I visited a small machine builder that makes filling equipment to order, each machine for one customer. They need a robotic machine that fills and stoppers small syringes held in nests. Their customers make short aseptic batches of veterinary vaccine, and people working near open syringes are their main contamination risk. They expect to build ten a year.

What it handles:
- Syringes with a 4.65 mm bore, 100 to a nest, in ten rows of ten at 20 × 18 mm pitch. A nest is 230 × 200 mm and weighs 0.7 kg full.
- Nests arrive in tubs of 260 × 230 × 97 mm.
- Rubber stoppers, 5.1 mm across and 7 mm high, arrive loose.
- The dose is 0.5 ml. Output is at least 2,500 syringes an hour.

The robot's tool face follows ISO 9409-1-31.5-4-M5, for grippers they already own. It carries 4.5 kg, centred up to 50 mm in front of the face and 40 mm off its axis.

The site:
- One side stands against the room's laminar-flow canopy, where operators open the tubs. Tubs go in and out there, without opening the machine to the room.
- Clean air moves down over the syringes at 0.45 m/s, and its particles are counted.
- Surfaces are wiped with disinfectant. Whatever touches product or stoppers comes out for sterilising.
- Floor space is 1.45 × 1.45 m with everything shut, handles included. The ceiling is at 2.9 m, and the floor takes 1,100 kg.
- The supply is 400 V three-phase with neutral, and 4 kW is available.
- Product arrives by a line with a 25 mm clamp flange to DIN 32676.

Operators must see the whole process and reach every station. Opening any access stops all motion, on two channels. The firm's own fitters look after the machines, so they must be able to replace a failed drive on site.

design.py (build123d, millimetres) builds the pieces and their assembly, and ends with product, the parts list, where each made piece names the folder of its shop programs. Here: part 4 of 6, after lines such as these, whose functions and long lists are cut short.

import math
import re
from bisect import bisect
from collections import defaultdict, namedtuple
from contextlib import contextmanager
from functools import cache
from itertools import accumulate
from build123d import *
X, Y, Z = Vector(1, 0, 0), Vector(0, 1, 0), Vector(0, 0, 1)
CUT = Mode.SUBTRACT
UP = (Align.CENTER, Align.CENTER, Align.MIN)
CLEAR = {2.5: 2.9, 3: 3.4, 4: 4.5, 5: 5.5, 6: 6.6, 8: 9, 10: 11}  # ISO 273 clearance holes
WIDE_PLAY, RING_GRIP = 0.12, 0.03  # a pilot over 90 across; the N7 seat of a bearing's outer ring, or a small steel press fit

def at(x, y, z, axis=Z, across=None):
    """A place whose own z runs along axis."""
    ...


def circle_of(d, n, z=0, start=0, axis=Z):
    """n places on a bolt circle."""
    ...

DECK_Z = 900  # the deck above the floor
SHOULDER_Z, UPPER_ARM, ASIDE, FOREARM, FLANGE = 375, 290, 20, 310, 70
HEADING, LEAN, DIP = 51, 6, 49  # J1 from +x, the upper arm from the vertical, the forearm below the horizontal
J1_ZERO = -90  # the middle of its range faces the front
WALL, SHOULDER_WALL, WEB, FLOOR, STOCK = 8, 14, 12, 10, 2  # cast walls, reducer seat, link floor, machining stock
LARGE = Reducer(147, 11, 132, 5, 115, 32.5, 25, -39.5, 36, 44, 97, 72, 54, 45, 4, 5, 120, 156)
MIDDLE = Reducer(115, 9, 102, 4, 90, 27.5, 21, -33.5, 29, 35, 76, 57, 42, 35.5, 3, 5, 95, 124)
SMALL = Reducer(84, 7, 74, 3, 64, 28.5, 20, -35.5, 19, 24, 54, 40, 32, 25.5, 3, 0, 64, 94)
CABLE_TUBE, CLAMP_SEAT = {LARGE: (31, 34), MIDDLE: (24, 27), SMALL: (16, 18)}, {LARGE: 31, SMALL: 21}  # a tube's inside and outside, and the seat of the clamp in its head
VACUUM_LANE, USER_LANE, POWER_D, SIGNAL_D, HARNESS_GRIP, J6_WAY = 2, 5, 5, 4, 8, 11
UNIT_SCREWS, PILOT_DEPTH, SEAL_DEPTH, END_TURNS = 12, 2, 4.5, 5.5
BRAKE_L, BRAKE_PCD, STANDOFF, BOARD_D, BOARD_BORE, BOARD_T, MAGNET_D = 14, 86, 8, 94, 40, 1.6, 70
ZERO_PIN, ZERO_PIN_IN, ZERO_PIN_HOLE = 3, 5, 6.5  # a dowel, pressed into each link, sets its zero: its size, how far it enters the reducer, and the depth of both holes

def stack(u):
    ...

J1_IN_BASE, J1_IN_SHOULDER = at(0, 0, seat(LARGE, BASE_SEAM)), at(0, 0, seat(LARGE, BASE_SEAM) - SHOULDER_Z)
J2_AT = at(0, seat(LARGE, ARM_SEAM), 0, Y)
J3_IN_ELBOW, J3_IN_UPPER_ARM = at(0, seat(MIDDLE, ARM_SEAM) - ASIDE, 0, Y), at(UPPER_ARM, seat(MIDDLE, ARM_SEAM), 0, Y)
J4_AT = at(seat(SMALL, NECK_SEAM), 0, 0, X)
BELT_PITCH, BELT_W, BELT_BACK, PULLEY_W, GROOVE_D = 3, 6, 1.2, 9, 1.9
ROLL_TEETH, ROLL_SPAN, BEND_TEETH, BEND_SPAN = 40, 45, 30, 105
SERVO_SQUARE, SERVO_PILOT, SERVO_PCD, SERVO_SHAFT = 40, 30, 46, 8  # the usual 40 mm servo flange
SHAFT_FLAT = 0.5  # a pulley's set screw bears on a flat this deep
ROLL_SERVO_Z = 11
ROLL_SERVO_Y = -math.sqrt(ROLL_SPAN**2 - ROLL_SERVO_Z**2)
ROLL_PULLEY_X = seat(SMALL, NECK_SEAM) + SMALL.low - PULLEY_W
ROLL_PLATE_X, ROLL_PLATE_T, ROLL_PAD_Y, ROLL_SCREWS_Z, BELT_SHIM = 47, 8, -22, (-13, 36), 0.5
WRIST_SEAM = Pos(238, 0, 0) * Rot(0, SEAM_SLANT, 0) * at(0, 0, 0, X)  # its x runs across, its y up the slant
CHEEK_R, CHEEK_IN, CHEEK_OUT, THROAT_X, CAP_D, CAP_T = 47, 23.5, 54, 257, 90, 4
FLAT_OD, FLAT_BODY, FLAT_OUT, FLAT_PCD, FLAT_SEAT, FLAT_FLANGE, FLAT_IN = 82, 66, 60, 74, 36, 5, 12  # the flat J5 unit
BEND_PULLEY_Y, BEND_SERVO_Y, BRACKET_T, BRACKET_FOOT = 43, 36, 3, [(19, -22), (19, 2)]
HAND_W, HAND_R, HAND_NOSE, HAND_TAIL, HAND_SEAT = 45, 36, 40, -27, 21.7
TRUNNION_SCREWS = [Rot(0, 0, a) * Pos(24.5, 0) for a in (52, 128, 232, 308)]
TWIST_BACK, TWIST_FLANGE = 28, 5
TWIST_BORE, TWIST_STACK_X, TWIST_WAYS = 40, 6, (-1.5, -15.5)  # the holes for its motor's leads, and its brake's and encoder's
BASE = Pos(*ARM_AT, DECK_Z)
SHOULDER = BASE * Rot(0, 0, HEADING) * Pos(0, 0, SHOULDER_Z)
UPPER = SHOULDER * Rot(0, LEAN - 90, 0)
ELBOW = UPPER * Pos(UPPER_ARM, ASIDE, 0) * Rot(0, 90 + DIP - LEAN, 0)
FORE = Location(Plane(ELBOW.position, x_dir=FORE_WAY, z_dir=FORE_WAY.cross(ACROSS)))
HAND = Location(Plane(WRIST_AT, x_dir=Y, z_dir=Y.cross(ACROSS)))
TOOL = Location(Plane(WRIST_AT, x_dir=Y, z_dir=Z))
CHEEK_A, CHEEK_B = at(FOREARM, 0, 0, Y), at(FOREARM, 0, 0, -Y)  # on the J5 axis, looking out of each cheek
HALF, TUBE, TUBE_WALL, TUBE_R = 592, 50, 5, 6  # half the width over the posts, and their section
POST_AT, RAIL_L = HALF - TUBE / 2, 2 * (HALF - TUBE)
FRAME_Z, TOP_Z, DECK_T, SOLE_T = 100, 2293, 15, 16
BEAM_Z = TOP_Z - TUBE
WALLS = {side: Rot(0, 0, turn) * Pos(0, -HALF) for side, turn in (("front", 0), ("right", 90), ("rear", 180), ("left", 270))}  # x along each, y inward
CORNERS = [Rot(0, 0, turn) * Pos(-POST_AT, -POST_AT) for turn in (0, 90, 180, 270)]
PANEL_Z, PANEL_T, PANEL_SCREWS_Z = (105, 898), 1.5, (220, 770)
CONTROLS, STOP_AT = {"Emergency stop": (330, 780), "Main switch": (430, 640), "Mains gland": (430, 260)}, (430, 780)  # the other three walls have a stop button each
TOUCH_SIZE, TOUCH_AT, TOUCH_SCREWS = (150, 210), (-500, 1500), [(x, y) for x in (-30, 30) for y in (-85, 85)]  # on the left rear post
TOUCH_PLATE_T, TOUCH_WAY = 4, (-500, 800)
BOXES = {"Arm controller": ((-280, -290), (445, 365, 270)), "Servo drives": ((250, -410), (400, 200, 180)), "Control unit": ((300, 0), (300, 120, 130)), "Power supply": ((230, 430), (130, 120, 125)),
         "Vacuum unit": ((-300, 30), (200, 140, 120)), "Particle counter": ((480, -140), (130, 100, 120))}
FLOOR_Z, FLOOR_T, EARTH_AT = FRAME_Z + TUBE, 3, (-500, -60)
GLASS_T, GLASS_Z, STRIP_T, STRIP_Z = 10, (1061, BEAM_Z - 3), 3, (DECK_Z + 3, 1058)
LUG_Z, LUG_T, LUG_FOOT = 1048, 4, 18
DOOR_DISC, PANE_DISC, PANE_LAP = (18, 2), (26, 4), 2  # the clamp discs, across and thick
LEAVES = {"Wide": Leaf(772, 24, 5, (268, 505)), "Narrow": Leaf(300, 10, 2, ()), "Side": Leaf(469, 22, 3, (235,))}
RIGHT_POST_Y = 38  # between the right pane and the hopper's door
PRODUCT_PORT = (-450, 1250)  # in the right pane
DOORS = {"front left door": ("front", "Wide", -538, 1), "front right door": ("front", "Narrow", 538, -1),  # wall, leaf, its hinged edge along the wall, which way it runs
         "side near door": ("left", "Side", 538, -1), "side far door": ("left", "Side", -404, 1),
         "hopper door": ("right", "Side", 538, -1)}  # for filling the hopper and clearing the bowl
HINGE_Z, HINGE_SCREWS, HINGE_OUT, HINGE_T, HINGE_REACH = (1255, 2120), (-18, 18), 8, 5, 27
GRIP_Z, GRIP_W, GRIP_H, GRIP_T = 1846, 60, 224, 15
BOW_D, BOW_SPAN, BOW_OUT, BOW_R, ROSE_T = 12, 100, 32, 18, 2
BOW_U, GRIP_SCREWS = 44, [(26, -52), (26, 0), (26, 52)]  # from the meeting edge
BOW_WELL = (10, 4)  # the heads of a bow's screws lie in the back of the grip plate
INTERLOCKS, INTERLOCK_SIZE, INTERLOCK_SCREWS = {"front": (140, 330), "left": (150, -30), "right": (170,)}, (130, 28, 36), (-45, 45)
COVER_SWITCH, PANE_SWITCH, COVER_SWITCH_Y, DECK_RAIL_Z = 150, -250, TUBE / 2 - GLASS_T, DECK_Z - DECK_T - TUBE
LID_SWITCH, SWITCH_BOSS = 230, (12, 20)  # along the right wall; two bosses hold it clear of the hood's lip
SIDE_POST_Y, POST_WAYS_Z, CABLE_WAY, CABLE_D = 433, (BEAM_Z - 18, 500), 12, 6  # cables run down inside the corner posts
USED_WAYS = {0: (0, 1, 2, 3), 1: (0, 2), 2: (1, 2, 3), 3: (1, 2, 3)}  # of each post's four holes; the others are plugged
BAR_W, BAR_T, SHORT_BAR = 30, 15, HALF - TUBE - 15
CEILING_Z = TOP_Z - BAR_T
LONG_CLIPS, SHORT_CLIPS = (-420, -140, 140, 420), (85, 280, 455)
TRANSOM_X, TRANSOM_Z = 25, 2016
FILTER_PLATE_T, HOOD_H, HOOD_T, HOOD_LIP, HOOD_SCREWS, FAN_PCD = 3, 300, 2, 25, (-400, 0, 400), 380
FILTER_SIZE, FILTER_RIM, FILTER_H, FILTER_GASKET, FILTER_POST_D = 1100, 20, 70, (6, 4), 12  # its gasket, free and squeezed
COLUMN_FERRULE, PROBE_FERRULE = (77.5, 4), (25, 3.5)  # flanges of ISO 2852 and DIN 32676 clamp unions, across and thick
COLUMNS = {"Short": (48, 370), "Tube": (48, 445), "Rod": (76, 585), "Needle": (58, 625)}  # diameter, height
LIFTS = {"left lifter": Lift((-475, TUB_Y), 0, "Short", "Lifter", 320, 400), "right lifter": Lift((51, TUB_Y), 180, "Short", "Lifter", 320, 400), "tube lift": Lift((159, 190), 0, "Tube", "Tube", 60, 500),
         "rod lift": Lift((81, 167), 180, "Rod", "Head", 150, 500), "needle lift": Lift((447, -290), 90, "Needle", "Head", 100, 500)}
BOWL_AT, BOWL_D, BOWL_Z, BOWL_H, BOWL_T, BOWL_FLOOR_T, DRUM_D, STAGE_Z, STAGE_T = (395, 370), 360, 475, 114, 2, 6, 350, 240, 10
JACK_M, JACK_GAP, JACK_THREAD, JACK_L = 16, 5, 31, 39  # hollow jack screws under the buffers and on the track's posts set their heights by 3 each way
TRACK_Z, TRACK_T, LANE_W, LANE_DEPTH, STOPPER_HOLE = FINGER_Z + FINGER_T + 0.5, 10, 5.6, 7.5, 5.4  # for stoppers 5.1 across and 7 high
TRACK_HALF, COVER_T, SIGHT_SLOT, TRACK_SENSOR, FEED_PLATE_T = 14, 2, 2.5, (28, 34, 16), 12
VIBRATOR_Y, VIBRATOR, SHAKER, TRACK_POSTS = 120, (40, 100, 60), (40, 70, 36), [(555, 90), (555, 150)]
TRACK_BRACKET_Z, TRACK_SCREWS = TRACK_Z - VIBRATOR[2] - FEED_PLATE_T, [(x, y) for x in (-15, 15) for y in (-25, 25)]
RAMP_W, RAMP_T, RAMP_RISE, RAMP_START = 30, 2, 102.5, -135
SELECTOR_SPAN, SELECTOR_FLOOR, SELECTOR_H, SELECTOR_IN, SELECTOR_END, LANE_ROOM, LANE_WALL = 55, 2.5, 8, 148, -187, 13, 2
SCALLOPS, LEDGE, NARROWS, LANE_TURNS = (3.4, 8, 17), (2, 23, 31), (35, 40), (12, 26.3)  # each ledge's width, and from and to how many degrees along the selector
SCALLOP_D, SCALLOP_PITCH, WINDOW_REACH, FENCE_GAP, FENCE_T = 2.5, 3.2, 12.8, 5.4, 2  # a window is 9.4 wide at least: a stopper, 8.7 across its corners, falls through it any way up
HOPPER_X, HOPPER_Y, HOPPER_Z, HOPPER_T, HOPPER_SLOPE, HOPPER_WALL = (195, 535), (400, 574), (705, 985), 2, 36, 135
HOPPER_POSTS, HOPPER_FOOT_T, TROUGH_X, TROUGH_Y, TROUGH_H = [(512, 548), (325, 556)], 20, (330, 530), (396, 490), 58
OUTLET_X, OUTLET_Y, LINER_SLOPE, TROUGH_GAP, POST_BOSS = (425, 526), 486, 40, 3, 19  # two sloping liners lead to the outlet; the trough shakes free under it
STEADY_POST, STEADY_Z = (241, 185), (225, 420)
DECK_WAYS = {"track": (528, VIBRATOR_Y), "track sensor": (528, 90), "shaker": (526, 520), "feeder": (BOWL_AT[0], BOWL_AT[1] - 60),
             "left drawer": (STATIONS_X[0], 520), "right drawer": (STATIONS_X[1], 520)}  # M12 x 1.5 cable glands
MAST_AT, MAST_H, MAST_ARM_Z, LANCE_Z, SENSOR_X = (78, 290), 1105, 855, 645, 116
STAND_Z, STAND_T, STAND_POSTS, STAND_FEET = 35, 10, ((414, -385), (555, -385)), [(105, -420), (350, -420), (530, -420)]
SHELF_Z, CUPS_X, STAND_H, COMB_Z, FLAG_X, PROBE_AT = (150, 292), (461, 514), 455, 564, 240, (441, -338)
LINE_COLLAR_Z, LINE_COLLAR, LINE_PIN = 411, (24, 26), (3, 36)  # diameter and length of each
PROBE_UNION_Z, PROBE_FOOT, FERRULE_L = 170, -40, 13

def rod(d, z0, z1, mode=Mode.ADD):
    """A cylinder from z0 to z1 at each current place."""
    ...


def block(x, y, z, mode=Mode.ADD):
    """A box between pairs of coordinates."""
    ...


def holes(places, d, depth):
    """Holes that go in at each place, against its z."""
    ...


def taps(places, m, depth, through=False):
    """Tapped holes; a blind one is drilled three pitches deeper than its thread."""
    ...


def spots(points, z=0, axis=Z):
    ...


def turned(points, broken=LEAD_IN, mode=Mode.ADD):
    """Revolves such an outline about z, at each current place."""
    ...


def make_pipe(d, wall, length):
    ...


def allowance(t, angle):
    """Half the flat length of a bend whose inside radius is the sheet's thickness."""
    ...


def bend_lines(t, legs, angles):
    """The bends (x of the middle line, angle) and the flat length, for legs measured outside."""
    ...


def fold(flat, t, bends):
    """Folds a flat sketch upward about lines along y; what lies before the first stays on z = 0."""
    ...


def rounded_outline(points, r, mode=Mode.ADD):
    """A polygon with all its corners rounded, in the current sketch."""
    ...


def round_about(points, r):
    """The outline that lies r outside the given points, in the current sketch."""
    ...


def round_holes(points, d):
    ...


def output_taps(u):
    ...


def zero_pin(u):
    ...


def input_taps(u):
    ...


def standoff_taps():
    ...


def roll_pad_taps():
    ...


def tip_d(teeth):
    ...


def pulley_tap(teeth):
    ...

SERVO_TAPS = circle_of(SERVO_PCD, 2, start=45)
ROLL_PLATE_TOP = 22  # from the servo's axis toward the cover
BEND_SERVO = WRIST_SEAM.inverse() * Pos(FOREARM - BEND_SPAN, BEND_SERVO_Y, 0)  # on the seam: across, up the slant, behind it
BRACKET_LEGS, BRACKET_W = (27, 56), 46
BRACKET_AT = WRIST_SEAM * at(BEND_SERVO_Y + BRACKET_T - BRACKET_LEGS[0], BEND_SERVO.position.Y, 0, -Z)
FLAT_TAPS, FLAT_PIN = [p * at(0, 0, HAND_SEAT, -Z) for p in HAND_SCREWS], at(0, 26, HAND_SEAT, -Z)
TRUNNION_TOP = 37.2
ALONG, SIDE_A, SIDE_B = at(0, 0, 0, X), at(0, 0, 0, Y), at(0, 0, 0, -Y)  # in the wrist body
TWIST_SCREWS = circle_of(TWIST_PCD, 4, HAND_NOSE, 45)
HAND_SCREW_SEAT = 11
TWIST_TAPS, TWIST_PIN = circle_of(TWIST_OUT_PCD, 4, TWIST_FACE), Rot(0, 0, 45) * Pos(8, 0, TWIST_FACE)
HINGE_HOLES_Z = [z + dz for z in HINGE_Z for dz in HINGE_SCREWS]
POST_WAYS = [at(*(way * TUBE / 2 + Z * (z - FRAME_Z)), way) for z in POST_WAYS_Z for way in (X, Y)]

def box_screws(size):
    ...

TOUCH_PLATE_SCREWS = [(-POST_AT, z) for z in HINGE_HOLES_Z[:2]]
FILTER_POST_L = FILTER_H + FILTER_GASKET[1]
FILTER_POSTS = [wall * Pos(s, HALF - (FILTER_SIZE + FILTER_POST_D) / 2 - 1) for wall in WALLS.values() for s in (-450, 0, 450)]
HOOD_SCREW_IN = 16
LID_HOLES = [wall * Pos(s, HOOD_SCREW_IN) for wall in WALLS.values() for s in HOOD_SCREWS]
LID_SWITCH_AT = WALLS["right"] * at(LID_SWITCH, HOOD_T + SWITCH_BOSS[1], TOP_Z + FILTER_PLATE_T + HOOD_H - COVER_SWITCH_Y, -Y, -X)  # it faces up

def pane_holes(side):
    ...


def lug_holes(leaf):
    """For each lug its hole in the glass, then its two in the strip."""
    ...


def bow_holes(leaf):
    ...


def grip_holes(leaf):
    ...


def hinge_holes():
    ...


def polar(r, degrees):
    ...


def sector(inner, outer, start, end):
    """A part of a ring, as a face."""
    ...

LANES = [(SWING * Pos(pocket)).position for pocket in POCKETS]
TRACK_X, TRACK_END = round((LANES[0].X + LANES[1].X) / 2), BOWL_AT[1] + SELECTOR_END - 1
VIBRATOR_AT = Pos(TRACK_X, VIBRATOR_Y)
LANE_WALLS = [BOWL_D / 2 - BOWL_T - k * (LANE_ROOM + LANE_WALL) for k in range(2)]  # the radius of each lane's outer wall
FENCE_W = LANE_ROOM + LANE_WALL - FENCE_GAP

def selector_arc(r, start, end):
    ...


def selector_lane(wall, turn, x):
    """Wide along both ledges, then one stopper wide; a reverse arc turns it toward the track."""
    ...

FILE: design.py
def scallops():
    ledge, start, end = SCALLOPS
    steps = {wall - ledge: math.degrees(SCALLOP_PITCH / (wall - ledge)) for wall in LANE_WALLS}
    return [polar(r, RAMP_START + start + k * step) for r, step in steps.items() for k in range(int((end - start) / step) + 1)]


def make_selector():
    """Only a stopper that stands on its closed end passes. One on its hollow end drops into the scallops of the first ledge, and falls back.
    The second ledge is so narrow that all tip inward: the fence catches one that stands, and one that lies falls under it."""
    with BuildPart() as selector:
        with BuildSketch() as plan:
            add(sector(SELECTOR_IN, BOWL_D / 2, RAMP_START + 0.04, RAMP_START + SELECTOR_SPAN - 0.04))
            with Locations((TRACK_X - BOWL_AT[0], SELECTOR_END)):
                Rectangle(21, 16, align=(Align.CENTER, Align.MIN))
            fillet([v for v in plan.vertices() if abs(math.hypot(v.X, v.Y) - BOWL_D / 2) < 0.01 and 0 < v.X < 24], 4)
            for wall in LANE_WALLS:
                for ledge, start, end in (SCALLOPS, LEDGE):
                    SlotArc(selector_arc(wall - (WINDOW_REACH + ledge) / 2, start, end), WINDOW_REACH - ledge, mode=CUT)
            round_holes(scallops(), SCALLOP_D)
        extrude(amount=SELECTOR_H)
        with BuildSketch(Plane.XY.offset(SELECTOR_FLOOR)):
            for wall, turn, lane in zip(LANE_WALLS, LANE_TURNS, LANES):
                add(selector_lane(wall, turn, lane.X - BOWL_AT[0]))
            nose = LANE_WALLS[1] + LANE_WALL / 2  # the wall between the lanes parts the stream
            for way in (-1, 1):
                Polygon(polar(nose, RAMP_START), polar(nose + way * 2, RAMP_START), polar(nose + way * 2, RAMP_START + 4), polar(nose + way * 0.2, RAMP_START + 0.4), align=None)
        extrude(amount=SELECTOR_H, mode=CUT)
    return selector.part


def make_fence():
    """Lies on a lane's inner wall, and overhangs the narrow ledge's window."""
    half = (LEDGE[2] - LEDGE[1]) / 2 + 1.5
    with BuildPart() as fence:
        with BuildSketch():
            with Locations((-LANE_WALLS[1], 0)):
                SlotArc(Edge.make_circle(LANE_WALLS[1], start_angle=-half, end_angle=half), FENCE_W)
        extrude(amount=FENCE_T)
    return fence.part


TRACK_FRONT = round(LANES[0].Y) - 8
SENSOR_Y = TRACK_FRONT + TRACK_SENSOR[1] / 2
SENSOR_SCREWS = [(TRACK_X + x, SENSOR_Y) for x in (-10.5, 10.5)]


def track_plan():
    with BuildSketch() as plan:
        right = [(TRACK_HALF, TRACK_FRONT), (TRACK_HALF, VIBRATOR_Y - 56), (22, VIBRATOR_Y - 40), (22, VIBRATOR_Y + 40), (TRACK_HALF, VIBRATOR_Y + 52), (TRACK_HALF, TRACK_END)]
        Polygon(*[(TRACK_X + x, y) for x, y in right + [(-x, y) for x, y in right[::-1]]], align=None)
        fillet([v for v in plan.vertices() if TRACK_FRONT < v.Y < TRACK_END], 10)
        round_holes([VIBRATOR_AT * p for p in spots(TRACK_SCREWS)], CLEAR[5])
    return plan.sketch


def make_track():
    with BuildPart() as track:
        extrude(track_plan(), TRACK_T)
        with BuildSketch(Plane.XY.offset(TRACK_T)):
            for lane in LANES:
                SlotCenterPoint((lane.X, TRACK_END), (lane.X, lane.Y), LANE_W)
        extrude(amount=-LANE_DEPTH, mode=CUT)
        holes([Pos(lane.X, lane.Y, TRACK_T) for lane in LANES], STOPPER_HOLE, TRACK_T)
        taps(spots(SENSOR_SCREWS, TRACK_T), 3, TRACK_T, through=True)
    return track.part


def make_track_cover():
    """Keeps the stoppers upright; a jam is seen and cleared through its slots."""
    with BuildPart() as cover:
        with BuildSketch():
            add(track_plan())
            round_holes(SENSOR_SCREWS, CLEAR[3])
            for lane in LANES:
                for start, end in ((lane.Y, 40), (55, TRACK_END - 12)):
                    with Locations((lane.X, (start + end) / 2)):
                        SlotCenterToCenter(end - start, SIGHT_SLOT, rotation=90, mode=CUT)
        extrude(amount=COVER_T)
    return cover.part


def make_track_sensor():
    """Looks down on both drop holes."""
    with BuildPart() as sensor:
        Box(*TRACK_SENSOR, align=UP)
        holes([Pos(x - TRACK_X, 0, TRACK_SENSOR[2]) for x, _ in SENSOR_SCREWS], CLEAR[3], TRACK_SENSOR[2])
    return sensor.part


def vibrator_feet(size):
    return [(0, way * (size[1] / 2 - 15)) for way in (-1, 1)]


def make_vibrator(size, top=()):
    with BuildPart() as vibrator:
        Box(*size, align=UP)
        holes(spots(vibrator_feet(size), 0, -Z) + spots(top, size[2]), 5, 10)
    return vibrator.part


TRACK_WAYS = {"track": (TRACK_POSTS[0][0], VIBRATOR_Y), "track sensor": DECK_WAYS["track sensor"]}


def make_track_bracket():
    """Holds the track's vibrator from the side, so that the nest passes under it."""
    near, far = [(TRACK_X + x, VIBRATOR_Y + y) for x, y in vibrator_feet(VIBRATOR)]
    with BuildPart() as bracket:
        with BuildSketch():
            round_about([near, *TRACK_POSTS, far], 20)
            round_holes([near, far], CLEAR[5])
            round_holes(TRACK_WAYS.values(), CABLE_WAY)
        extrude(amount=FEED_PLATE_T)
        taps(spots(TRACK_POSTS, FEED_PLATE_T), JACK_M, FEED_PLATE_T, through=True)
    return bracket.part


HOPPER_DROP = HOPPER_Z[1] - HOPPER_Z[0] - HOPPER_WALL
HOPPER_KNEE = HOPPER_DROP * math.tan(math.radians(HOPPER_SLOPE))
HOPPER_W, HOPPER_D, HOPPER_H = (b - a for a, b in (HOPPER_X, HOPPER_Y, HOPPER_Z))
HOPPER_BENDS, HOPPER_FLAT = bend_lines(HOPPER_T, (HOPPER_WALL, math.hypot(HOPPER_DROP, HOPPER_KNEE), HOPPER_W - HOPPER_KNEE, HOPPER_H), (HOPPER_SLOPE, 90 - HOPPER_SLOPE, 90))


def hopper_flat():
    """From the top of the left wall, over slope and floor, to the top of the right wall."""
    floor = HOPPER_BENDS[2][0] + 2 * HOPPER_T - allowance(HOPPER_T, 90) - HOPPER_X[1]
    with BuildSketch() as flat:
        Rectangle(HOPPER_FLAT, HOPPER_D, align=Align.MIN)
        with Locations((floor + sum(OUTLET_X) / 2, 0)):  # the outlet
            RectangleRounded(OUTLET_X[1] - OUTLET_X[0], 2 * (OUTLET_Y - HOPPER_Y[0]), 3, mode=CUT)
    return flat.sketch


def make_hopper():
    flat = hopper_flat()
    with BuildPart() as hopper:
        fold(flat, HOPPER_T, HOPPER_BENDS)
    return hopper.part


def make_hopper_side():
    with BuildPart() as side:
        with BuildSketch():
            rounded_outline([(0, HOPPER_H), (0, HOPPER_DROP), (HOPPER_KNEE, 0), (HOPPER_W, 0), (HOPPER_W, HOPPER_H)], 2 * HOPPER_T)
        extrude(amount=HOPPER_T)
    return side.part


LINER_COS, LINER_SIN = math.cos(math.radians(LINER_SLOPE)), math.sin(math.radians(LINER_SLOPE))


def make_left_liner():
    """Rises along its x from the outlet's edge to the left wall."""
    with BuildPart() as liner:
        block((0, (OUTLET_X[0] - HOPPER_X[0] - HOPPER_T) / LINER_COS), (0, HOPPER_D), (0, HOPPER_T))
    return liner.part


def make_rear_liner():
    """Rises along its y from the outlet's edge to the rear wall, between the left liner and the right wall."""
    run, left, right = HOPPER_Y[1] - OUTLET_Y, OUTLET_X[0] + HOPPER_T / LINER_SIN, HOPPER_X[1] - 2 * HOPPER_T
    with BuildPart() as liner:
        with BuildSketch():
            Polygon((left, 0), (right, 0), (right + HOPPER_T, 2 * HOPPER_T), (right + HOPPER_T, run / LINER_COS), (left - run, run / LINER_COS), align=None)
        extrude(amount=HOPPER_T)
    return liner.part


def post_taps(z):
    """At the outer side of each of the hopper's posts; the right one points past the corner post."""
    return [at(*(Vector(post) + polar(POST_BOSS, way) + Z * z), polar(1, way)) for post, way in zip(HOPPER_POSTS, (-25, 180))]


HOPPER_TAP = at(HOPPER_POSTS[0][0], HOPPER_POSTS[0][1] - POST_BOSS, 6, -Y)  # for a wing screw, toward the hopper's door


def make_hopper_foot():
    """Sits on the posts' ends, so that the hopper lifts off to be sterilised."""
    left, right, front = HOPPER_POSTS[1][0] - POST_BOSS, HOPPER_POSTS[0][0] + POST_BOSS, HOPPER_POSTS[0][1] - POST_BOSS
    with BuildPart() as foot:
        with BuildSketch():
            rounded_outline([(left, front), (right, front), (right, HOPPER_Y[1]), (left, HOPPER_Y[1])], 6)
            round_holes(HOPPER_POSTS, 20.1)
        extrude(amount=HOPPER_FOOT_T)
        taps([HOPPER_TAP], 5, 12, through=True)
    return foot.part


TROUGH_TOP = HOPPER_Z[0] - TROUGH_GAP
SHAKER_AT = Pos(sum(TROUGH_X) / 2, sum(TROUGH_Y) / 2, TROUGH_TOP - TROUGH_H - SHAKER[2]) * Rot(0, 0, 90)
SHAKER_PLATE_Z = SHAKER_AT.position.Z - FEED_PLATE_T


def make_shaker_bracket():
    """Holds the trough's drive over the bowl, from the hopper's posts."""
    feet = [(p.position.X, p.position.Y) for p in each(SHAKER_AT, spots(vibrator_feet(SHAKER)))]
    with BuildPart() as bracket:
        with BuildSketch():
            round_about([*feet[::-1], *HOPPER_POSTS], POST_BOSS)
            round_holes(HOPPER_POSTS, 20.1)
            round_holes(feet, CLEAR[5])
            with Locations((SHAKER_AT.position.X, 515)):  # the downflow passes through
                SlotOverall(100, 60, mode=CUT)
        extrude(amount=FEED_PLATE_T)
        taps(post_taps(FEED_PLATE_T / 2), 6, 12, through=True)
    return bracket.part


def make_trough_end():
    with BuildPart() as end:
        with BuildSketch():
            RectangleRounded(TROUGH_Y[1] - TROUGH_Y[0], TROUGH_H, 2 * HOPPER_T)
        extrude(amount=HOPPER_T)
    return end.part


TROUGH_BENDS, TROUGH_FLAT = bend_lines(HOPPER_T, (TROUGH_H, TROUGH_Y[1] - TROUGH_Y[0], TROUGH_H), (90, 90))


def trough_flat():
    with BuildSketch() as flat:
        Rectangle(TROUGH_FLAT, TROUGH_X[1] - TROUGH_X[0], align=Align.MIN)
        round_holes([(TROUGH_FLAT / 2, (TROUGH_X[1] - TROUGH_X[0]) / 2 + y) for _, y in vibrator_feet(SHAKER)], CLEAR[5])
    return flat.sketch


def make_trough():
    flat = trough_flat()
    with BuildPart() as trough:
        fold(flat, HOPPER_T, TROUGH_BENDS)
    return trough.part


STEADY_SPAN = math.dist(STEADY_POST, LIFTS["tube lift"].at)
STEADY_SET_SCREW = at(STEADY_SPAN + 22, 0, 7.5, X)


def make_steady():
    """Braces the slim column of the tube lift against a post."""
    with BuildPart() as steady:
        with BuildSketch():
            rounded_outline([(-31, -31), (STEADY_SPAN + 22, -31), (STEADY_SPAN + 22, 31), (-31, 31)], 6)
            Circle(COLUMNS["Tube"][0] / 2 + 0.2, mode=CUT)
            round_holes([(STEADY_SPAN, 0)], 20.1)
        extrude(amount=15)
        taps([STEADY_SET_SCREW], 6, 16, through=True)
    return steady.part


# ---------------------------------------------------------------- sensor mast, cup stand and air probe


def make_mast():
    with BuildPart() as mast:
        add(make_pipe(32, 4, MAST_H))
        holes([at(16, 0, MAST_ARM_Z, X)], 14.05, 6)
        holes([at(16, 0, LANCE_Z, X)], 6.05, 6)
    return mast.part


def make_mast_foot():
    with BuildPart() as foot:
        turned([(20, 0), (58, 0), (58, 18), (40, 30), (32.1, 30), (32.1, 8), (20, 8)])
        taps([p * at(0, 0, 0, -Z) for p in circle_of(46, 3, start=90)], 5, 11)
    return foot.part


def make_mast_head():
    """A round box, its z toward the front, from which the sensor's cable leaves."""
    with BuildPart() as head:
        turned([(0, -22), (62, -22), (62, 18), (54, 22), (0, 22)])
        holes([at(0, -31, 0, -Y)], 32.1, 12)
        holes([at(0, -31, 0, -Y)], 20, 42)
        holes([Pos(0, 4, 22)], CABLE_WAY, 22)
    return head.part


def make_sensor():
    """Its foot clamps on the arm, which runs along x. Its head looks along the arm, toward -x"""
    with BuildPart() as sensor:
        block((-10, 10), (-12, 12), (-36, 22))
        block((-14, 14), (-9, 9), (22, 50))
        with Locations(at(-14, 0, 32, -X)):
            rod(10, 0, 12)
        holes([at(10, 0, 0, X)], 14, 20)
    return sensor.part


def make_stand_base():
    (x0, y0), (x1, _) = STAND_POSTS
    front, left = STAND_FEET[0][1] - 18, STAND_FEET[0][0] - 20
    with BuildPart() as base:
        with BuildSketch():
            rounded_outline([(left, front), (x1 + 18, front), (x1 + 18, y0 + 18), (x0 - 20, y0 + 18), (x0 - 20, front + 36), (left, front + 36)], 8)
            round_holes(STAND_POSTS, CLEAR[6])
        extrude(amount=STAND_T)
        taps(spots(STAND_FEET, STAND_T), 6, STAND_T, through=True)
    return base.part


SHELF_T = 15

SHELF_SET_SCREWS = [at(STAND_POSTS[0][0] - 16, STAND_POSTS[0][1], SHELF_T / 2, -X), at(STAND_POSTS[1][0] + 16, STAND_POSTS[1][1], SHELF_T / 2, X)]


def make_shelf():
    (x0, y), (x1, _) = STAND_POSTS
    with BuildPart() as shelf:
        with BuildSketch():
            with Locations(((x0 + x1) / 2, y)):
                RectangleRounded(x1 - x0 + 32, 28, 4)
            round_holes(STAND_POSTS, 14.1)
            round_holes([(x, y) for x in CUPS_X], 10.1)
        extrude(amount=SHELF_T)
        taps(SHELF_SET_SCREWS, 5, 12, through=True)
    return shelf.part


def make_cup_pan():
    with BuildPart() as pan:
        turned([(0, -SHELF_T), (10, -SHELF_T), (10, 0), (22, 0), (22, 8), (51, 11), (51, 15), (0, 15)])
    return pan.part


CLIP_TAP = at(-11, 0, 6, -X)


def make_cup_clip():
    """Steadies a sample bottle's neck over each pan."""
    with BuildPart() as clip:
        turned([(6.5, -SHELF_T - 6), (10.1 + RING_GRIP, -SHELF_T - 6), (10.1 + RING_GRIP, 0), (22, 0), (22, 12), (6.5, 12)])
        taps([CLIP_TAP], 4, 11, through=True)
    return clip.part


LINE_COLLAR_TAP, LINE_PIN_AT = at(0, -LINE_COLLAR[0] / 2, LINE_COLLAR[1] - 8, -Y), at(-LINE_COLLAR[0] / 2, 0, 5, -X)


def make_line_collar():
    """Slides on the post, with a pin to hang a filling line over."""
    d, height = LINE_COLLAR
    with BuildPart() as collar:
        turned([(14.1, 0), (d, 0), (d, height), (14.1, height)])
        taps([LINE_COLLAR_TAP], 4, d / 2, through=True)
        holes([LINE_PIN_AT], LINE_PIN[0], d / 2)
    return collar.part


def make_comb():
    """Keeps the filling lines apart."""
    with BuildPart() as comb:
        with BuildSketch():
            Rectangle(34, 14)
            with Locations(*[(x, 7) for x in (-13, -6.5, 6.5, 13)]):
                SlotOverall(10, 3.4, rotation=90, mode=CUT)
        extrude(amount=10)
        with Locations(at(0, -7, 5, Y)):
            turned([(0, 0), (6.05, 0), (6.05, 4), (0, 5.8)], 0, CUT)
        holes([at(0, -7, 5, -Y)], CLEAR[3], 14)
    return comb.part


def make_flag():
    with BuildPart() as flag:
        with BuildSketch():
            rounded_outline([(-17, 0), (17, 0), (17, 172), (-17, 172)], 2)
            round_holes([(0, 158)], 6.5)
        extrude(amount=6)
    return flag.part


PROBE_D, PROBE_RISE, PROBE_BEND, PROBE_R, PROBE_REACH = 16, 205, 33, 48, 105
PROBE_START, STUB_L = PROBE_UNION_Z + FERRULE_L, PROBE_UNION_Z - FERRULE_L - PROBE_FOOT


def make_probe():
    """Draws air for the particle counter; it leans toward -x."""
    lean = math.radians(PROBE_BEND)
    with BuildPart() as probe:
        with BuildLine():
            FilletPolyline((0, 0, PROBE_START), (0, 0, PROBE_RISE), (-PROBE_REACH * math.sin(lean), 0, PROBE_RISE + PROBE_REACH * math.cos(lean)), radius=PROBE_R)
        with BuildSketch(Plane.XY.offset(PROBE_START)):
            Circle(PROBE_D / 2)
            Circle(PROBE_D / 2 - 1.5, mode=CUT)
        sweep()
    return probe.part


def make_ferrule():
    wide, thick = PROBE_FERRULE
    with BuildPart() as ferrule:
        turned([(PROBE_D - 3, 0), (wide, 0), (wide, thick), (PROBE_D, thick), (PROBE_D, FERRULE_L), (PROBE_D - 3, FERRULE_L)], 0)
    return ferrule.part


# ---------------------------------------------------------------- the order of assembly, and what it leaves for the product

PLACES, BODIES, PIECES = defaultdict(list), defaultdict(list), {}
ORDER, JOINS, JOINTS, STOPS, COUPLES, DRIVES, CABLES = [], [], [], [], [], [], []
BENCH = [ORDER]


def xyz(v):
    return [round(c, 4) for c in v]


def heading(place, way):
    return xyz(((place * Pos(Vector(way))).position - place.position).normalized())


def enter(name, place, body):
    PLACES[name].append(place)
    BODIES[body].append(f"{name}-{len(PLACES[name])}")
    return BODIES[body][-1]


def put(name, places, body="frame", way=Z, travel=40, in_place=None, **joins):
    """Copies of one piece. They come along way, in their own frame; joins: press=copy, weld=[copies] and so on."""
    names = []
    for place in places if isinstance(places, list) else [places]:
        copy = enter(name, place, body)
        step = {"put": [copy], "in_place": in_place} if in_place else {"put": [copy], "from": heading(place, way), "travel": travel}
        if names and BENCH[-1][-1].get("from") == step.get("from"):
            BENCH[-1][-1]["put"].append(copy)
        else:
            BENCH[-1].append(step)
        names.append(copy)
        JOINS.extend([copy, other, kind] for kind, others in joins.items() for other in (others if isinstance(others, list) else [others]))
    return names if isinstance(places, list) else names[0]


def put_unit(*parts, way=Z, travel=40):
    """The parts (name, place, body) of one bought unit."""
    names = [enter(*part) for part in parts]
    BENCH[-1].append({"put": names, "from": heading(parts[0][1], way), "travel": travel})
    return names


@contextmanager
def aside(group, place, way=Z, travel=40):
    """What is put within is built on the bench, and goes in as one."""
    BENCH.append([])
    yield
    ORDER.append({"group": group, "steps": BENCH.pop()})
    BENCH[-1].append({"put": ["@" + group], "from": heading(place, way), "travel": travel})


def sidestep(move):
    """The last step's way out goes on by another move."""
    last = BENCH[-1][-1]
    last["path"] = [xyz(Vector(last.pop("from")) * last.pop("travel")), xyz(move)]


def screws(kind, m, length, places, body="frame", room=4):
    """Grade 12.9 inside the arm, A4-80 elsewhere; all that turn or shake go in with thread locker."""
    return put(f"{kind} screw M{m}x{length}", list(places), body, travel=length + room)


def deck_screws(m, length, frame, places, z=-DECK_T):
    """Driven up from inside the cabinet."""
    screws("Cap", m, length, under(frame, places, z), room=160)


def set_screws(m, length, taps, reach, body="frame", room=4):
    """Their tips bear on what lies reach below the mouth of each tap."""
    return screws("Set", m, length, [p * Pos(0, 0, length - reach) for p in taps], body, room=max(reach - length, 0) + room)


def each(frame, places, z=0):
    return [frame * p * Pos(0, 0, z) for p in places]


def under(frame, places, z):
    """The same places at height z, looking down."""
    return [frame * p * at(0, 0, z, -Z) for p in places]


def joint(name, kind, on, moves, place, way=Z, **more):
    JOINTS.append({"name": name, "type": kind, "on": on, "moves": moves, "at": xyz(place.position), "axis": heading(place, way), **more})


def stops(name, *ends):
    STOPS.extend({"joint": name, "at": value, "between": pair} for value, *pair in ends)


def drive(name, by, rated, peak, speed, brake=True):
    DRIVES.append({"joint": name, "by": by, "rated": rated, "peak": peak, "speed": speed, "brake": brake})


DECK, OVER_STRIP = Pos(0, 0, DECK_Z), STRIP_Z[1] - DECK_Z + 15


# ---------------------------------------------------------------- frame and barrier


def weld_frame():
    """TIG fillets all round, ground smooth in the chamber and dressed flush under the filter plate."""
    posts = put("Corner post", each(Pos(0, 0, FRAME_Z), CORNERS))
    for post, corner in zip(posts, CORNERS):
        put("Sole", corner * Pos(0, 0, FRAME_Z - SOLE_T), way=-Z, weld=post)

    def ring(z, names):
        return [put(name, wall * at(-RAIL_L / 2, TUBE / 2, z + TUBE / 2, X), way=-X, travel=60, weld=[posts[k], posts[(k + 1) % 4]]) for k, (name, wall) in enumerate(zip(names, WALLS.values()))]

    put("Cabinet floor", Pos(0, 0, FLOOR_Z), travel=TOP_Z, weld=ring(FRAME_Z, ["Rail"] * 4))
    deck = put("Deck", DECK * Pos(0, 0, -DECK_T), travel=TOP_Z - DECK_Z + 30, weld=ring(DECK_RAIL_Z, ["Switch rail"] * 4))
    stub = put("Probe stub", DECK * Pos(*PROBE_AT, PROBE_FOOT), travel=60, weld=deck)
    put("Ferrule", DECK * at(*PROBE_AT, PROBE_UNION_Z, -Z), way=-Z, weld=stub)
    front, right, rear, left = ring(BEAM_Z, ["Front beam", "Right beam", "Switch rail", "Side beam"])
    post = put("Side post", DECK * Pos(-POST_AT, SIDE_POST_Y), way=-X, travel=60, weld=[deck, left])
    mullion = put("Side post", DECK * Pos(POST_AT, RIGHT_POST_Y) * Rot(0, 0, 180), way=-X, travel=60, weld=[deck, right])
    for name, side, ends in (("Right strip", "right", [posts[1], mullion]), ("Fixed strip", "rear", posts[2:])):
        put(name, WALLS[side] * at(-HALF, 0, 0, -Y), weld=ends)
    put("Duct panel", DECK * at(-HALF, SIDE_POST_Y + TUBE / 2, 0, X) * Pos(0, 0, TUBE_R), way=-Z, weld=[post, posts[3]])
    spine = put("Long ceiling bar", at(0, RAIL_L / 2, CEILING_Z, -Y), way=Y, travel=60, weld=[front, rear])
    for turn, beam in ((0, right), (180, left)):
        put("Short ceiling bar", Rot(0, 0, turn) * at(BAR_W / 2, 0, CEILING_Z, X), way=Y, travel=60, weld=[spine, beam])
    transom = put("Transom", at(TRANSOM_X - BAR_W / 2, POST_AT + BAR_T / 2, TRANSOM_Z, X, Z), way=Y, travel=60, weld=posts[2])
    put("Hanger", Pos(TRANSOM_X, POST_AT - BAR_T / 2, TRANSOM_Z + BAR_W / 2), way=-Y, travel=60, weld=[transom, rear])
    plate = put("Filter plate", Pos(0, 0, TOP_Z), weld=[front, right, rear, left])
    put("Filter post", each(Pos(), FILTER_POSTS, TOP_Z + FILTER_PLATE_T), weld=plate)
    nuts = []
    for wall in WALLS.values():
        side = put("Hood side", wall * at(0, 0, TOP_Z + FILTER_PLATE_T, Y, Z), way=X, weld=plate)
        nuts += [(side, under(wall, [Pos(s, HOOD_SCREW_IN) for s in HOOD_SCREWS], TOP_Z + FILTER_PLATE_T + HOOD_H - HOOD_T))]
    for side, places in nuts:
        put("Clinch nut", places, press=side)
    put("Switch boss", under(LID_SWITCH_AT, [Pos(x, 0) for x in INTERLOCK_SCREWS], SWITCH_BOSS[1]), weld=nuts[1][0])  # on the right side of the hood
    put("Foot nut", each(Pos(0, 0, FRAME_Z - SOLE_T - 8), CORNERS), way=-Z)
    put("Levelling foot", CORNERS, way=-Z, travel=60)
    put("Deck gland", each(DECK, spots(DECK_WAYS.values())), travel=OVER_STRIP)
    for k, (post, corner) in enumerate(zip(posts, CORNERS)):
        for n, way in enumerate(each(corner * Pos(0, 0, FRAME_Z), POST_WAYS)):
            put("Grommet" if n in USED_WAYS.get(k, ()) else "Blind plug", way, travel=10, press=post)
    put("Grommet", [corner * Pos(0, 0, TOP_Z + FILTER_PLATE_T) for corner in CORNERS[2:]], travel=10, press=plate)
    return plate


def fit_switch(place):
    switch = put("Door interlock", place, way=-Z)
    screws("Cap", 5, 45, under(place, [Pos(x, 0) for x in INTERLOCK_SCREWS], -INTERLOCK_SIZE[2]))
    return switch


def fit_keeper(place, cover):
    """Bonded inside a screwed cover, against the switch at place."""
    put("Interlock keeper", place * at(0, -COVER_SWITCH_Y, -20, Y), glue=cover)


def fit_air_unit(plate):
    offset = (SHORT_BAR + BAR_W) / 2
    put("Diffuser", [Pos(x * offset, y * offset, CEILING_Z) for x in (-1, 1) for y in (-1, 1)], way=-Z, travel=70)
    clips = [at(0, y, CEILING_Z, -Z, Y) for y in LONG_CLIPS] + [at(way * (BAR_W / 2 + x), 0, CEILING_Z, -Z) for way in (-1, 1) for x in SHORT_CLIPS]
    put("Ceiling clip", clips)
    screws("Button", 5, 10, [p * Pos(0, 0, 3) for p in clips], room=TUBE + 20)
    put("Filter gasket", Pos(0, 0, TOP_Z + FILTER_PLATE_T), travel=HOOD_H + 20, glue=plate)
    put("Filter", Pos(0, 0, TOP_Z + FILTER_PLATE_T + FILTER_GASKET[1]), travel=HOOD_H + 20)
    clips = each(Pos(), FILTER_POSTS, TOP_Z + FILTER_PLATE_T + FILTER_POST_L)  # they draw the filter down on its gasket, as far as the posts let them
    for clip in clips:
        put("Ceiling clip", clip, travel=10)
        sidestep(Plane(clip).y_dir * HOOD_LIP)
    screws("Button", 5, 12, each(Pos(), clips, 3), room=HOOD_H)
    fit_switch(LID_SWITCH_AT)
    top = Pos(0, 0, TOP_Z + FILTER_PLATE_T + HOOD_H)
    with aside("fan", top, travel=170):
        fit_keeper(LID_SWITCH_AT, put("Hood lid", top))
        put("Fan", top, way=-Z)
        screws("Button", 6, 12, each(top, circle_of(FAN_PCD, 4, start=45), HOOD_T))
    screws("Button", 4, 8, each(top, LID_HOLES, HOOD_T))


def hang_door(name, side, leaf_name, edge, way, latch):
    wall, leaf = WALLS[side], LEAVES[leaf_name]

    def layer(u, v, depth, t, turn=1):
        """Where a flat piece lies that fills the wall from depth to depth + t."""
        run = way * turn
        return wall * at(edge + way * u, depth + t * (run > 0), v, -Y * run, X * run)

    def outside(points, depth):
        return [wall * at(edge + way * u, depth, v, -Y) for u, v in points]

    def inside(points, depth):
        return [wall * at(edge + way * u, depth, v, Y) for u, v in points]

    pins = [wall * Pos(edge - 2 * way, -HINGE_OUT, z) * Rot(0, 90 - 90 * way, 0) for z in HINGE_Z]
    with aside(name, wall, -Y):
        glass = put(f"{leaf_name} glass", layer(0, 0, 0, GLASS_T), name)
        keeper = put("Interlock keeper", wall * at(latch, GLASS_T, BEAM_Z - 20, Y), name, glue=glass)
        lugs, bushed = lug_holes(leaf), GLASS_T + DOOR_DISC[1]
        tops, feet = [lug[0] for lug in lugs], [hole for lug in lugs for hole in lug[1:]]
        put("Glass bush", inside(tops + grip_holes(leaf), GLASS_T), name)
        for k, (top, *_) in enumerate(lugs):
            turn = -1 if k == 1 else 1
            put("End lug" if k < 2 else "Middle lug", layer(top[0], LUG_Z, -LUG_T, LUG_T, turn), name, Z * way * turn)
        screws("Hex", 5, 20, outside(tops, -LUG_T), name)
        put("Dome nut", inside(tops, bushed), name)
        put(f"{leaf_name} strip", layer(0, 0, 0, STRIP_T), name, -Z * way)
        screws("Hex", 5, 12, outside(feet, -LUG_T), name)
        put("Dome nut", inside(feet, STRIP_T), name)
        with aside(f"{name} grip", wall, -Y):
            put("Grip plate", wall * at(edge + way * leaf.width, 0, GRIP_Z, -Y, -X * way), name)
            put("Rose", outside(bow_holes(leaf), -GRIP_T), name)
            put("Bow handle", outside([(leaf.width - BOW_U, GRIP_Z)], -GRIP_T - ROSE_T), name)
            screws("Button", 5, 20, inside(bow_holes(leaf), -BOW_WELL[1]), name)
        screws("Button", 4, 20, inside(grip_holes(leaf), bushed), name)
        put("Hinge sleeve", inside(hinge_holes(), 0), name)
        hinges = [put_unit(("Hinge post leaf", pin, "frame"), ("Hinge door leaf", pin, name), way=-Y) for pin in pins]
        put("Hinge back", inside([(HINGE_REACH, z) for z in HINGE_Z], GLASS_T), name)
        screws("Button", 5, 20, outside(hinge_holes(), -HINGE_T), name)
    screws("Button", 5, 10, outside([(-HINGE_REACH - 2, z) for z in HINGE_HOLES_Z], -HINGE_T))
    joint(name, "hinge", "frame", name, pins[0], -Z, range=[0, 90])  # its hinges are plumb, so its weight doesn't swing it; the interlock's magnet keeps it shut
    return keeper, *hinges[0]


def close_barrier():
    """Thin gaskets lie between the glass and the hinges, lugs and posts; they aren't drawn"""
    latches = [(side, s) for side, along in INTERLOCKS.items() for s in along]
    switches = []
    for side, s in latches:
        switches.append(fit_switch(WALLS[side] * Pos(s, TUBE / 2, BEAM_Z)))
    for switch, (_, s), (name, door) in zip(switches, latches, DOORS.items()):
        keeper, post_leaf, door_leaf = hang_door(name, *door, s)
        stops(name, (0, keeper, switch), (90, door_leaf, post_leaf))
    for side in ("right", "rear"):
        fixings = [WALLS[side] * at(s, -GLASS_T, z, -Y) for s, z in pane_holes(side)]
        place = WALLS[side] * Pos(PANE_SWITCH if side == "right" else COVER_SWITCH, COVER_SWITCH_Y, BEAM_Z)
        fit_switch(place)
        if side == "right":
            with aside("right pane", PORT):
                fit_keeper(place, put("Right pane", PANELS[side]))
                put("Product port", PORT)
                put("Panel nut", under(PORT, [Pos()], -GLASS_T))
        else:
            with aside("rear pane", PANELS[side]):
                fit_keeper(place, put("Rear pane", PANELS[side]))
        put("Pane bush", fixings)
        screws("Button", 5, 20, each(Pos(), fixings, PANE_DISC[1]))


PANELS = {side: wall * at(0, 0, 0, -Y) for side, wall in WALLS.items()}
CONTROL_PANEL, PORT = PANELS["left"], PANELS["right"] * Pos(*PRODUCT_PORT, GLASS_T)
TOUCH = CONTROL_PANEL * Pos(*TOUCH_AT, TOUCH_PLATE_T)
EARTH = Pos(*EARTH_AT, FLOOR_Z + FLOOR_T)


def close_cabinet():
    put("Earth stud", under(EARTH, [Pos()], -FLOOR_T), travel=20)
    for name, z in (("Lock washer", 0), ("Earth lug", 1), ("Earth nut", 2)):
        put(name, EARTH * Pos(0, 0, z), travel=20)
    for name, (spot, size) in BOXES.items():
        place = Pos(*spot, FLOOR_Z + FLOOR_T)
        put(name, place, way=-Y if name == "Arm controller" else X * math.copysign(1, spot[0]), travel=500)
        screws("Cap", 5, 12, under(place, spots(box_screws(size)), -FLOOR_T))
    switches = {side: wall * Pos(COVER_SWITCH, COVER_SWITCH_Y, DECK_RAIL_Z) for side, wall in WALLS.items()}
    for place in switches.values():
        fit_switch(place)
    with aside("controls", CONTROL_PANEL, travel=60):
        panel = put("Control panel", CONTROL_PANEL)
        put("Grommet", CONTROL_PANEL * Pos(*TOUCH_WAY, PANEL_T), travel=10, press=panel)
        fit_keeper(switches["left"], panel)
        for name, spot in CONTROLS.items():
            put(name, CONTROL_PANEL * Pos(*spot, PANEL_T))
        put("Panel nut", under(CONTROL_PANEL, spots(CONTROLS.values()), 0))
    with aside("touch panel", CONTROL_PANEL):
        put("Panel plate", CONTROL_PANEL)
        put("Touch panel", TOUCH)
        screws("Button", 4, 10, under(TOUCH, spots(TOUCH_SCREWS), -TOUCH_PLATE_T))
    screws("Button", 5, 10, each(CONTROL_PANEL, spots(TOUCH_PLATE_SCREWS, TOUCH_PLATE_T)))
    for side, wall in WALLS.items():
        if side != "left":
            with aside(f"{side} panel", PANELS[side], travel=60):
                fit_keeper(switches[side], put("Cabinet panel", PANELS[side]))
                put("Emergency stop", PANELS[side] * Pos(*STOP_AT, PANEL_T))
                put("Panel nut", under(PANELS[side], spots([STOP_AT]), 0))
        screws("Button", 5, 8, [wall * at(s, -PANEL_T, z, -Y) for s in (-POST_AT, POST_AT) for z in PANEL_SCREWS_Z])


# ---------------------------------------------------------------- the arm, from the base out

J1, J2, J3, J4 = BASE * J1_IN_BASE, SHOULDER * J2_AT, ELBOW * J3_IN_ELBOW * Rot(0, 0, 180), ELBOW * J4_AT  # the J3 motor's leads leave toward the tail
OUTPUT = {"J1": SHOULDER * J1_IN_SHOULDER, "J2": UPPER * J2_AT, "J3": UPPER * J3_IN_UPPER_ARM, "J4": FORE * J4_AT}
DRAWN = {"J1": HEADING - J1_ZERO, "J2": LEAN, "J3": 90 + DIP - LEAN, "J4": round((ELBOW.inverse() * FORE).orientation.X), "J5": round((FORE.inverse() * HAND).orientation.Y), "J6": round((HAND.inverse() * TOOL).orientation.X)}
Axle = namedtuple("Axle", "on moves ends ratio rated peak speed")
AXLES = {"J1": Axle("frame", "shoulder", (-180, 180), 50, 76, 216, 435), "J2": Axle("shoulder", "upper arm", (-127.5, 127.5), 80, 118, 304, 360),
         "J3": Axle("upper arm", "elbow", (-142.5, 142.5), 50, 51, 127, 540), "J4": Axle("elbow", "forearm", (-270, 270), 30, 6.5, 16, 995),
         "J5": Axle("forearm", "wrist", (-121, 132.5), 100, 10, 30, 360), "J6": Axle("wrist", "flange", (-270, 270), 30, 1.8, 4.5, 1445)}
# The ranges are the arm's own; under the barrier its controller limits the speed of every link by its gap to the glass. It stops in 20 ms and at 4 m/s2:
#   gap over 100: 750 mm/s, stops in 85. All the work keeps 110 and more from the five doors, but for the last nest rows.
#   gap over 30: 250 mm/s, stops in 13. The carrier at the tubs (82 from the rear pane) and at the last nest rows (44 from the right wall).
#   gap over 10: 50 mm/s, stops in 1.3. Only into and out of the parked pose, 17 from the left doors. Under 10 it trips.
SIZE = {LARGE: "Large", MIDDLE: "Middle", SMALL: "Small"}
ZERO_PINS = {"J1": zero_pin(LARGE), "J2": zero_pin(LARGE), "J3": zero_pin(MIDDLE), "J4": zero_pin(SMALL), "J5": FLAT_PIN, "J6": TWIST_PIN}


def reducer(name, places, holder, turned_link, way=Z, travel=40):
    """Housing, output and input of an axle's strain wave unit; declares the axle."""
    axle, rotor = AXLES[name], f"{name} rotor"
    housing, output, wave = put_unit(*zip([f"{name} reducer {part}" for part in ("housing", "output", "input")], places, (holder, turned_link, rotor)), way=way, travel=travel)
    joint(name, "hinge", axle.on, axle.moves, places[0], range=[end - DRAWN[name] for end in axle.ends])
    joint(rotor, "hinge", holder, rotor, places[0])
    COUPLES.append({"follows": rotor, "drive": name, "ratio": -axle.ratio if holder == axle.on else axle.ratio, "between": [wave, output], "unit": True})
    return wave


def zero_dowel(name, place, link, piece):
    """Pressed into the link, on an anvil, before this meets its reducer; it slides into the output, so the crossed roller bearing takes no press force."""
    put("Dowel 3x10", place * ZERO_PINS[name] * Pos(0, 0, -ZERO_PIN_IN), link, -Z, 12, press=piece)


def drive_axle(name, by):
    drive(name, by, *AXLES[name][4:])


def seal_mouth(u, place, link, casting):
    screws("Cap", u.m, {LARGE: 25, MIDDLE: 20, SMALL: 12}[u], each(place, circle_of(u.pcd, UNIT_SCREWS, u.flange)), link)
    put(f"{SIZE[u]} face seal", place * Pos(0, 0, u.out - PILOT_DEPTH - 1 - SEAL_DEPTH), link, press=casting)


def screw_to_output(u, place, link, casting):
    screws("Cap", u.m, 16, each(place, output_taps(u), FLOOR), link, room=140)
    tube = put(f"{SIZE[u]} cable tube", place, link, travel=180, glue=casting)
    if u in CLAMP_SEAT:  # the harness runs free through J3
        put(f"{SIZE[u]} harness clamp", place * Pos(0, 0, u.out + FLOOR - HARNESS_GRIP + 2 * (u is SMALL)), link, travel=150, press=tube)


def motor_module(name, u, place, link, casting, turned_link):
    z, size, rotor = stack(u), SIZE[u], f"{name} rotor"
    with aside(f"{name} module", place, travel=u.out - z.board + 10):
        can = put(f"{size} can", place, link)
        outer, inner = put_unit((f"{size} outer ring", place * Pos(0, 0, z.race), link), (f"{size} inner ring", place * Pos(0, 0, z.race), rotor), travel=85)
        JOINS.append([outer, can, "press"])
        stator = put(f"{size} stator", place * Pos(0, 0, z.stator), link, travel=70, glue=can)
        with aside(f"{name} reducer", place, travel=105):
            reducer(name, [place, OUTPUT[name], place], link, turned_link)
            shaft = put(f"{size} rotor shaft", place, rotor, -Z, glue=inner)  # it slides into the inner ring, in retaining compound
            screws("Cap", u.in_m, 10, each(place, input_taps(u), 5), rotor)
            magnets = put(f"{size} rotor", place * Pos(0, 0, z.stator), rotor, -Z, 60, glue=shaft)
        rear = place * Pos(0, 0, z.brake)
        disc, _ = put_unit((f"{size} brake disc", rear, rotor), (f"{size} brake", rear, link), way=-Z)
        JOINS.append([disc, shaft, "glue"])  # its hub is set in retaining compound, as the magnets are
        screws("Cap", 3, 20, each(rear, circle_of(BRAKE_PCD, 3, 0, 60, -Z)), link)
        put(f"{size} magnet ring", rear * Pos(0, 0, -5), rotor, -Z, glue=shaft)
        put("Standoff", each(rear, standoff_taps()), link)
        put("Encoder board", place * Pos(0, 0, z.board), link, -Z)
        screws("Cap", 3, 6, each(place * Pos(0, 0, z.board), standoff_taps()), link)
    seal_mouth(u, place, link, casting)
    drive_axle(name, [stator, magnets])


def fit_pulley(name, teeth, place, body, shaft=SERVO_SHAFT):
    pulley = put(name, place, body)
    set_screws(3, 6, [place * pulley_tap(teeth)], (tip_d(teeth) - shaft) / 2 + SHAFT_FLAT, body)
    return pulley


def belt_drive(name, servo, link, pulley, driven, belt):
    """The servo's rotor is a body of its own, which follows the reducer's input."""
    joint(f"{name} motor", "hinge", link, f"{name} motor", servo)
    COUPLES.append({"follows": f"{name} motor", "drive": f"{name} rotor", "between": [pulley, driven], "belt": belt})


ROLL_SERVO = ELBOW * at(ROLL_PLATE_X, ROLL_SERVO_Y, ROLL_SERVO_Z, X, -Y)
BEND_MOTOR = FORE * BRACKET_AT * at(BRACKET_LEGS[0] - BRACKET_T, 0, -BEND_SERVO.position.Z, X)
ROLL_SERVO_L, BEND_SERVO_L = 100, 78


def build_elbow():
    elbow = put("Elbow", ELBOW, "elbow")
    motor_module("J3", MIDDLE, J3, "elbow", elbow, "upper arm")
    with aside("J4 reducer", J4, travel=70):
        reducer("J4", [J4, OUTPUT["J4"], J4], "elbow", "forearm")
        hollow = put("Hollow pulley", J4 * Pos(0, 0, SMALL.low - PULLEY_W), "J4 rotor", -Z)
        screws("Cap", 3, 10, each(J4, input_taps(SMALL), 5), "J4 rotor")
    seal_mouth(SMALL, J4, "elbow", elbow)
    put("Belt shim", each(ELBOW, roll_pad_taps()), "elbow", travel=60)
    with aside("J4 servo", ROLL_SERVO, X, 70):
        servo = put_unit(("Roll servo", ROLL_SERVO, "elbow"), ("Roll servo shaft", ROLL_SERVO, "J4 motor"))
        put("Roll plate", ROLL_SERVO, "elbow")
        screws("Cap", 4, 12, each(ROLL_SERVO, SERVO_TAPS, ROLL_PLATE_T - 4.5), "elbow")
        pulley = fit_pulley("Roll pulley", ROLL_TEETH, ROLL_SERVO * Pos(0, 0, ROLL_PULLEY_X - ROLL_PLATE_X), "J4 motor")
    belt = put("Roll belt", ELBOW * at(ROLL_PULLEY_X, 0, 0, X, (0, ROLL_SERVO_Y, ROLL_SERVO_Z)), "elbow", in_place="wound")  # an endless belt, slipped on while the servo is loose
    screws("Cap", 4, 50, each(ELBOW, roll_pad_taps(), ROLL_PAD_Y - ROLL_SERVO_Y + ROLL_PLATE_TOP), "elbow")
    belt_drive("J4", ROLL_SERVO, "elbow", pulley, hollow, belt)
    drive_axle("J4", servo)


def build_hand():
    line, stack_at = HAND * ALONG, HAND * ALONG * Pos(0, 0, TWIST_STACK_X)
    hand = put("Wrist body", HAND, "wrist")
    stator = put("Twist stator", stack_at, "wrist", -Z, 50, glue=hand)
    with aside("J6 reducer", line, travel=70):
        wave = reducer("J6", [line, TOOL * ALONG, line], "wrist", "flange")
        shaft = put("Twist shaft", line, "J6 rotor", -Z, glue=wave)
        magnets = put("Twist rotor", stack_at, "J6 rotor", -Z, glue=shaft)
    screws("Cap", 3, 12, each(line, TWIST_SCREWS, TWIST_FLANGE), "wrist")
    disc, brake = put_unit(("Twist brake disc", line * Pos(0, 0, -15), "J6 rotor"), ("Twist brake", line * Pos(0, 0, -15), "wrist"), way=-Z)
    JOINS.extend([[disc, shaft, "glue"], [brake, hand, "glue"]])
    put("Twist magnet ring", line * Pos(0, 0, -20), "J6 rotor", -Z, glue=shaft)
    put("Twist reader", line * Pos(0, 0, HAND_TAIL + 3), "wrist", -Z, glue=hand)
    put("Tail plug", line * Pos(0, 0, HAND_TAIL), "wrist", -Z, press=hand)
    drive_axle("J6", [stator, magnets])
    return hand

def build_wrist():
    cheek_a, cheek_b = FORE * CHEEK_A, FORE * CHEEK_B
    fork = put("Wrist fork", FORE, "forearm")
    with aside("hand", HAND, X, 90):
        hand = build_hand()
    zero_dowel("J5", HAND * SIDE_A, "wrist", hand)  # through one cheek's bore, with the anvil in the other
    with aside("J5 reducer", cheek_a):
        reducer("J5", [cheek_a, HAND * SIDE_A, cheek_a], "forearm", "wrist")
        driven = fit_pulley("Wrist pulley", BEND_TEETH, cheek_a * Pos(0, 0, BEND_PULLEY_Y), "J5 rotor", FLAT_IN)
    screws("Cap", 3, 10, each(cheek_a, circle_of(FLAT_PCD, 8, FLAT_SEAT + FLAT_FLANGE)), "forearm")
    screws("Cap", 3, 16, each(HAND * SIDE_A, FLAT_TAPS, HAND_SEAT - HAND_SCREW_SEAT), "wrist")
    put("Wrist seal", cheek_b * Pos(0, 0, CHEEK_IN), "forearm", press=fork)
    race = cheek_b * Pos(0, 0, CHEEK_IN + 2.5)
    outer, inner = put_unit(("Large outer ring", race, "forearm"), ("Large inner ring", race, "wrist"))
    JOINS.append([outer, fork, "press"])
    put("Trunnion", HAND * SIDE_B, "wrist", glue=inner)  # it slides into the inner ring, in retaining compound
    screws("Cap", 3, 20, each(HAND * SIDE_B, TRUNNION_SCREWS, TRUNNION_TOP), "wrist")
    put("Servo bracket", FORE * BRACKET_AT, "forearm")
    screws("Cap", 4, 8, each(FORE * WRIST_SEAM, spots(BRACKET_FOOT, -BRACKET_T, -Z)), "forearm")
    servo = put_unit(("Bend servo", BEND_MOTOR, "forearm"), ("Bend servo shaft", BEND_MOTOR, "J5 motor"), way=-Z)
    screws("Cap", 4, 10, each(BEND_MOTOR, SERVO_TAPS, BRACKET_T), "forearm")
    pulley = fit_pulley("Bend pulley", BEND_TEETH, BEND_MOTOR * Pos(0, 0, BEND_PULLEY_Y - BEND_SERVO_Y), "J5 motor")
    belt = put("Bend belt", FORE * at(FOREARM - BEND_SPAN, BEND_PULLEY_Y, 0, Y), "forearm", in_place="threaded")
    put("Cheek cap", [cheek * Pos(0, 0, CHEEK_OUT) for cheek in (cheek_a, cheek_b)], "forearm", press=fork)
    belt_drive("J5", BEND_MOTOR, "forearm", pulley, driven, belt)
    drive_axle("J5", servo)
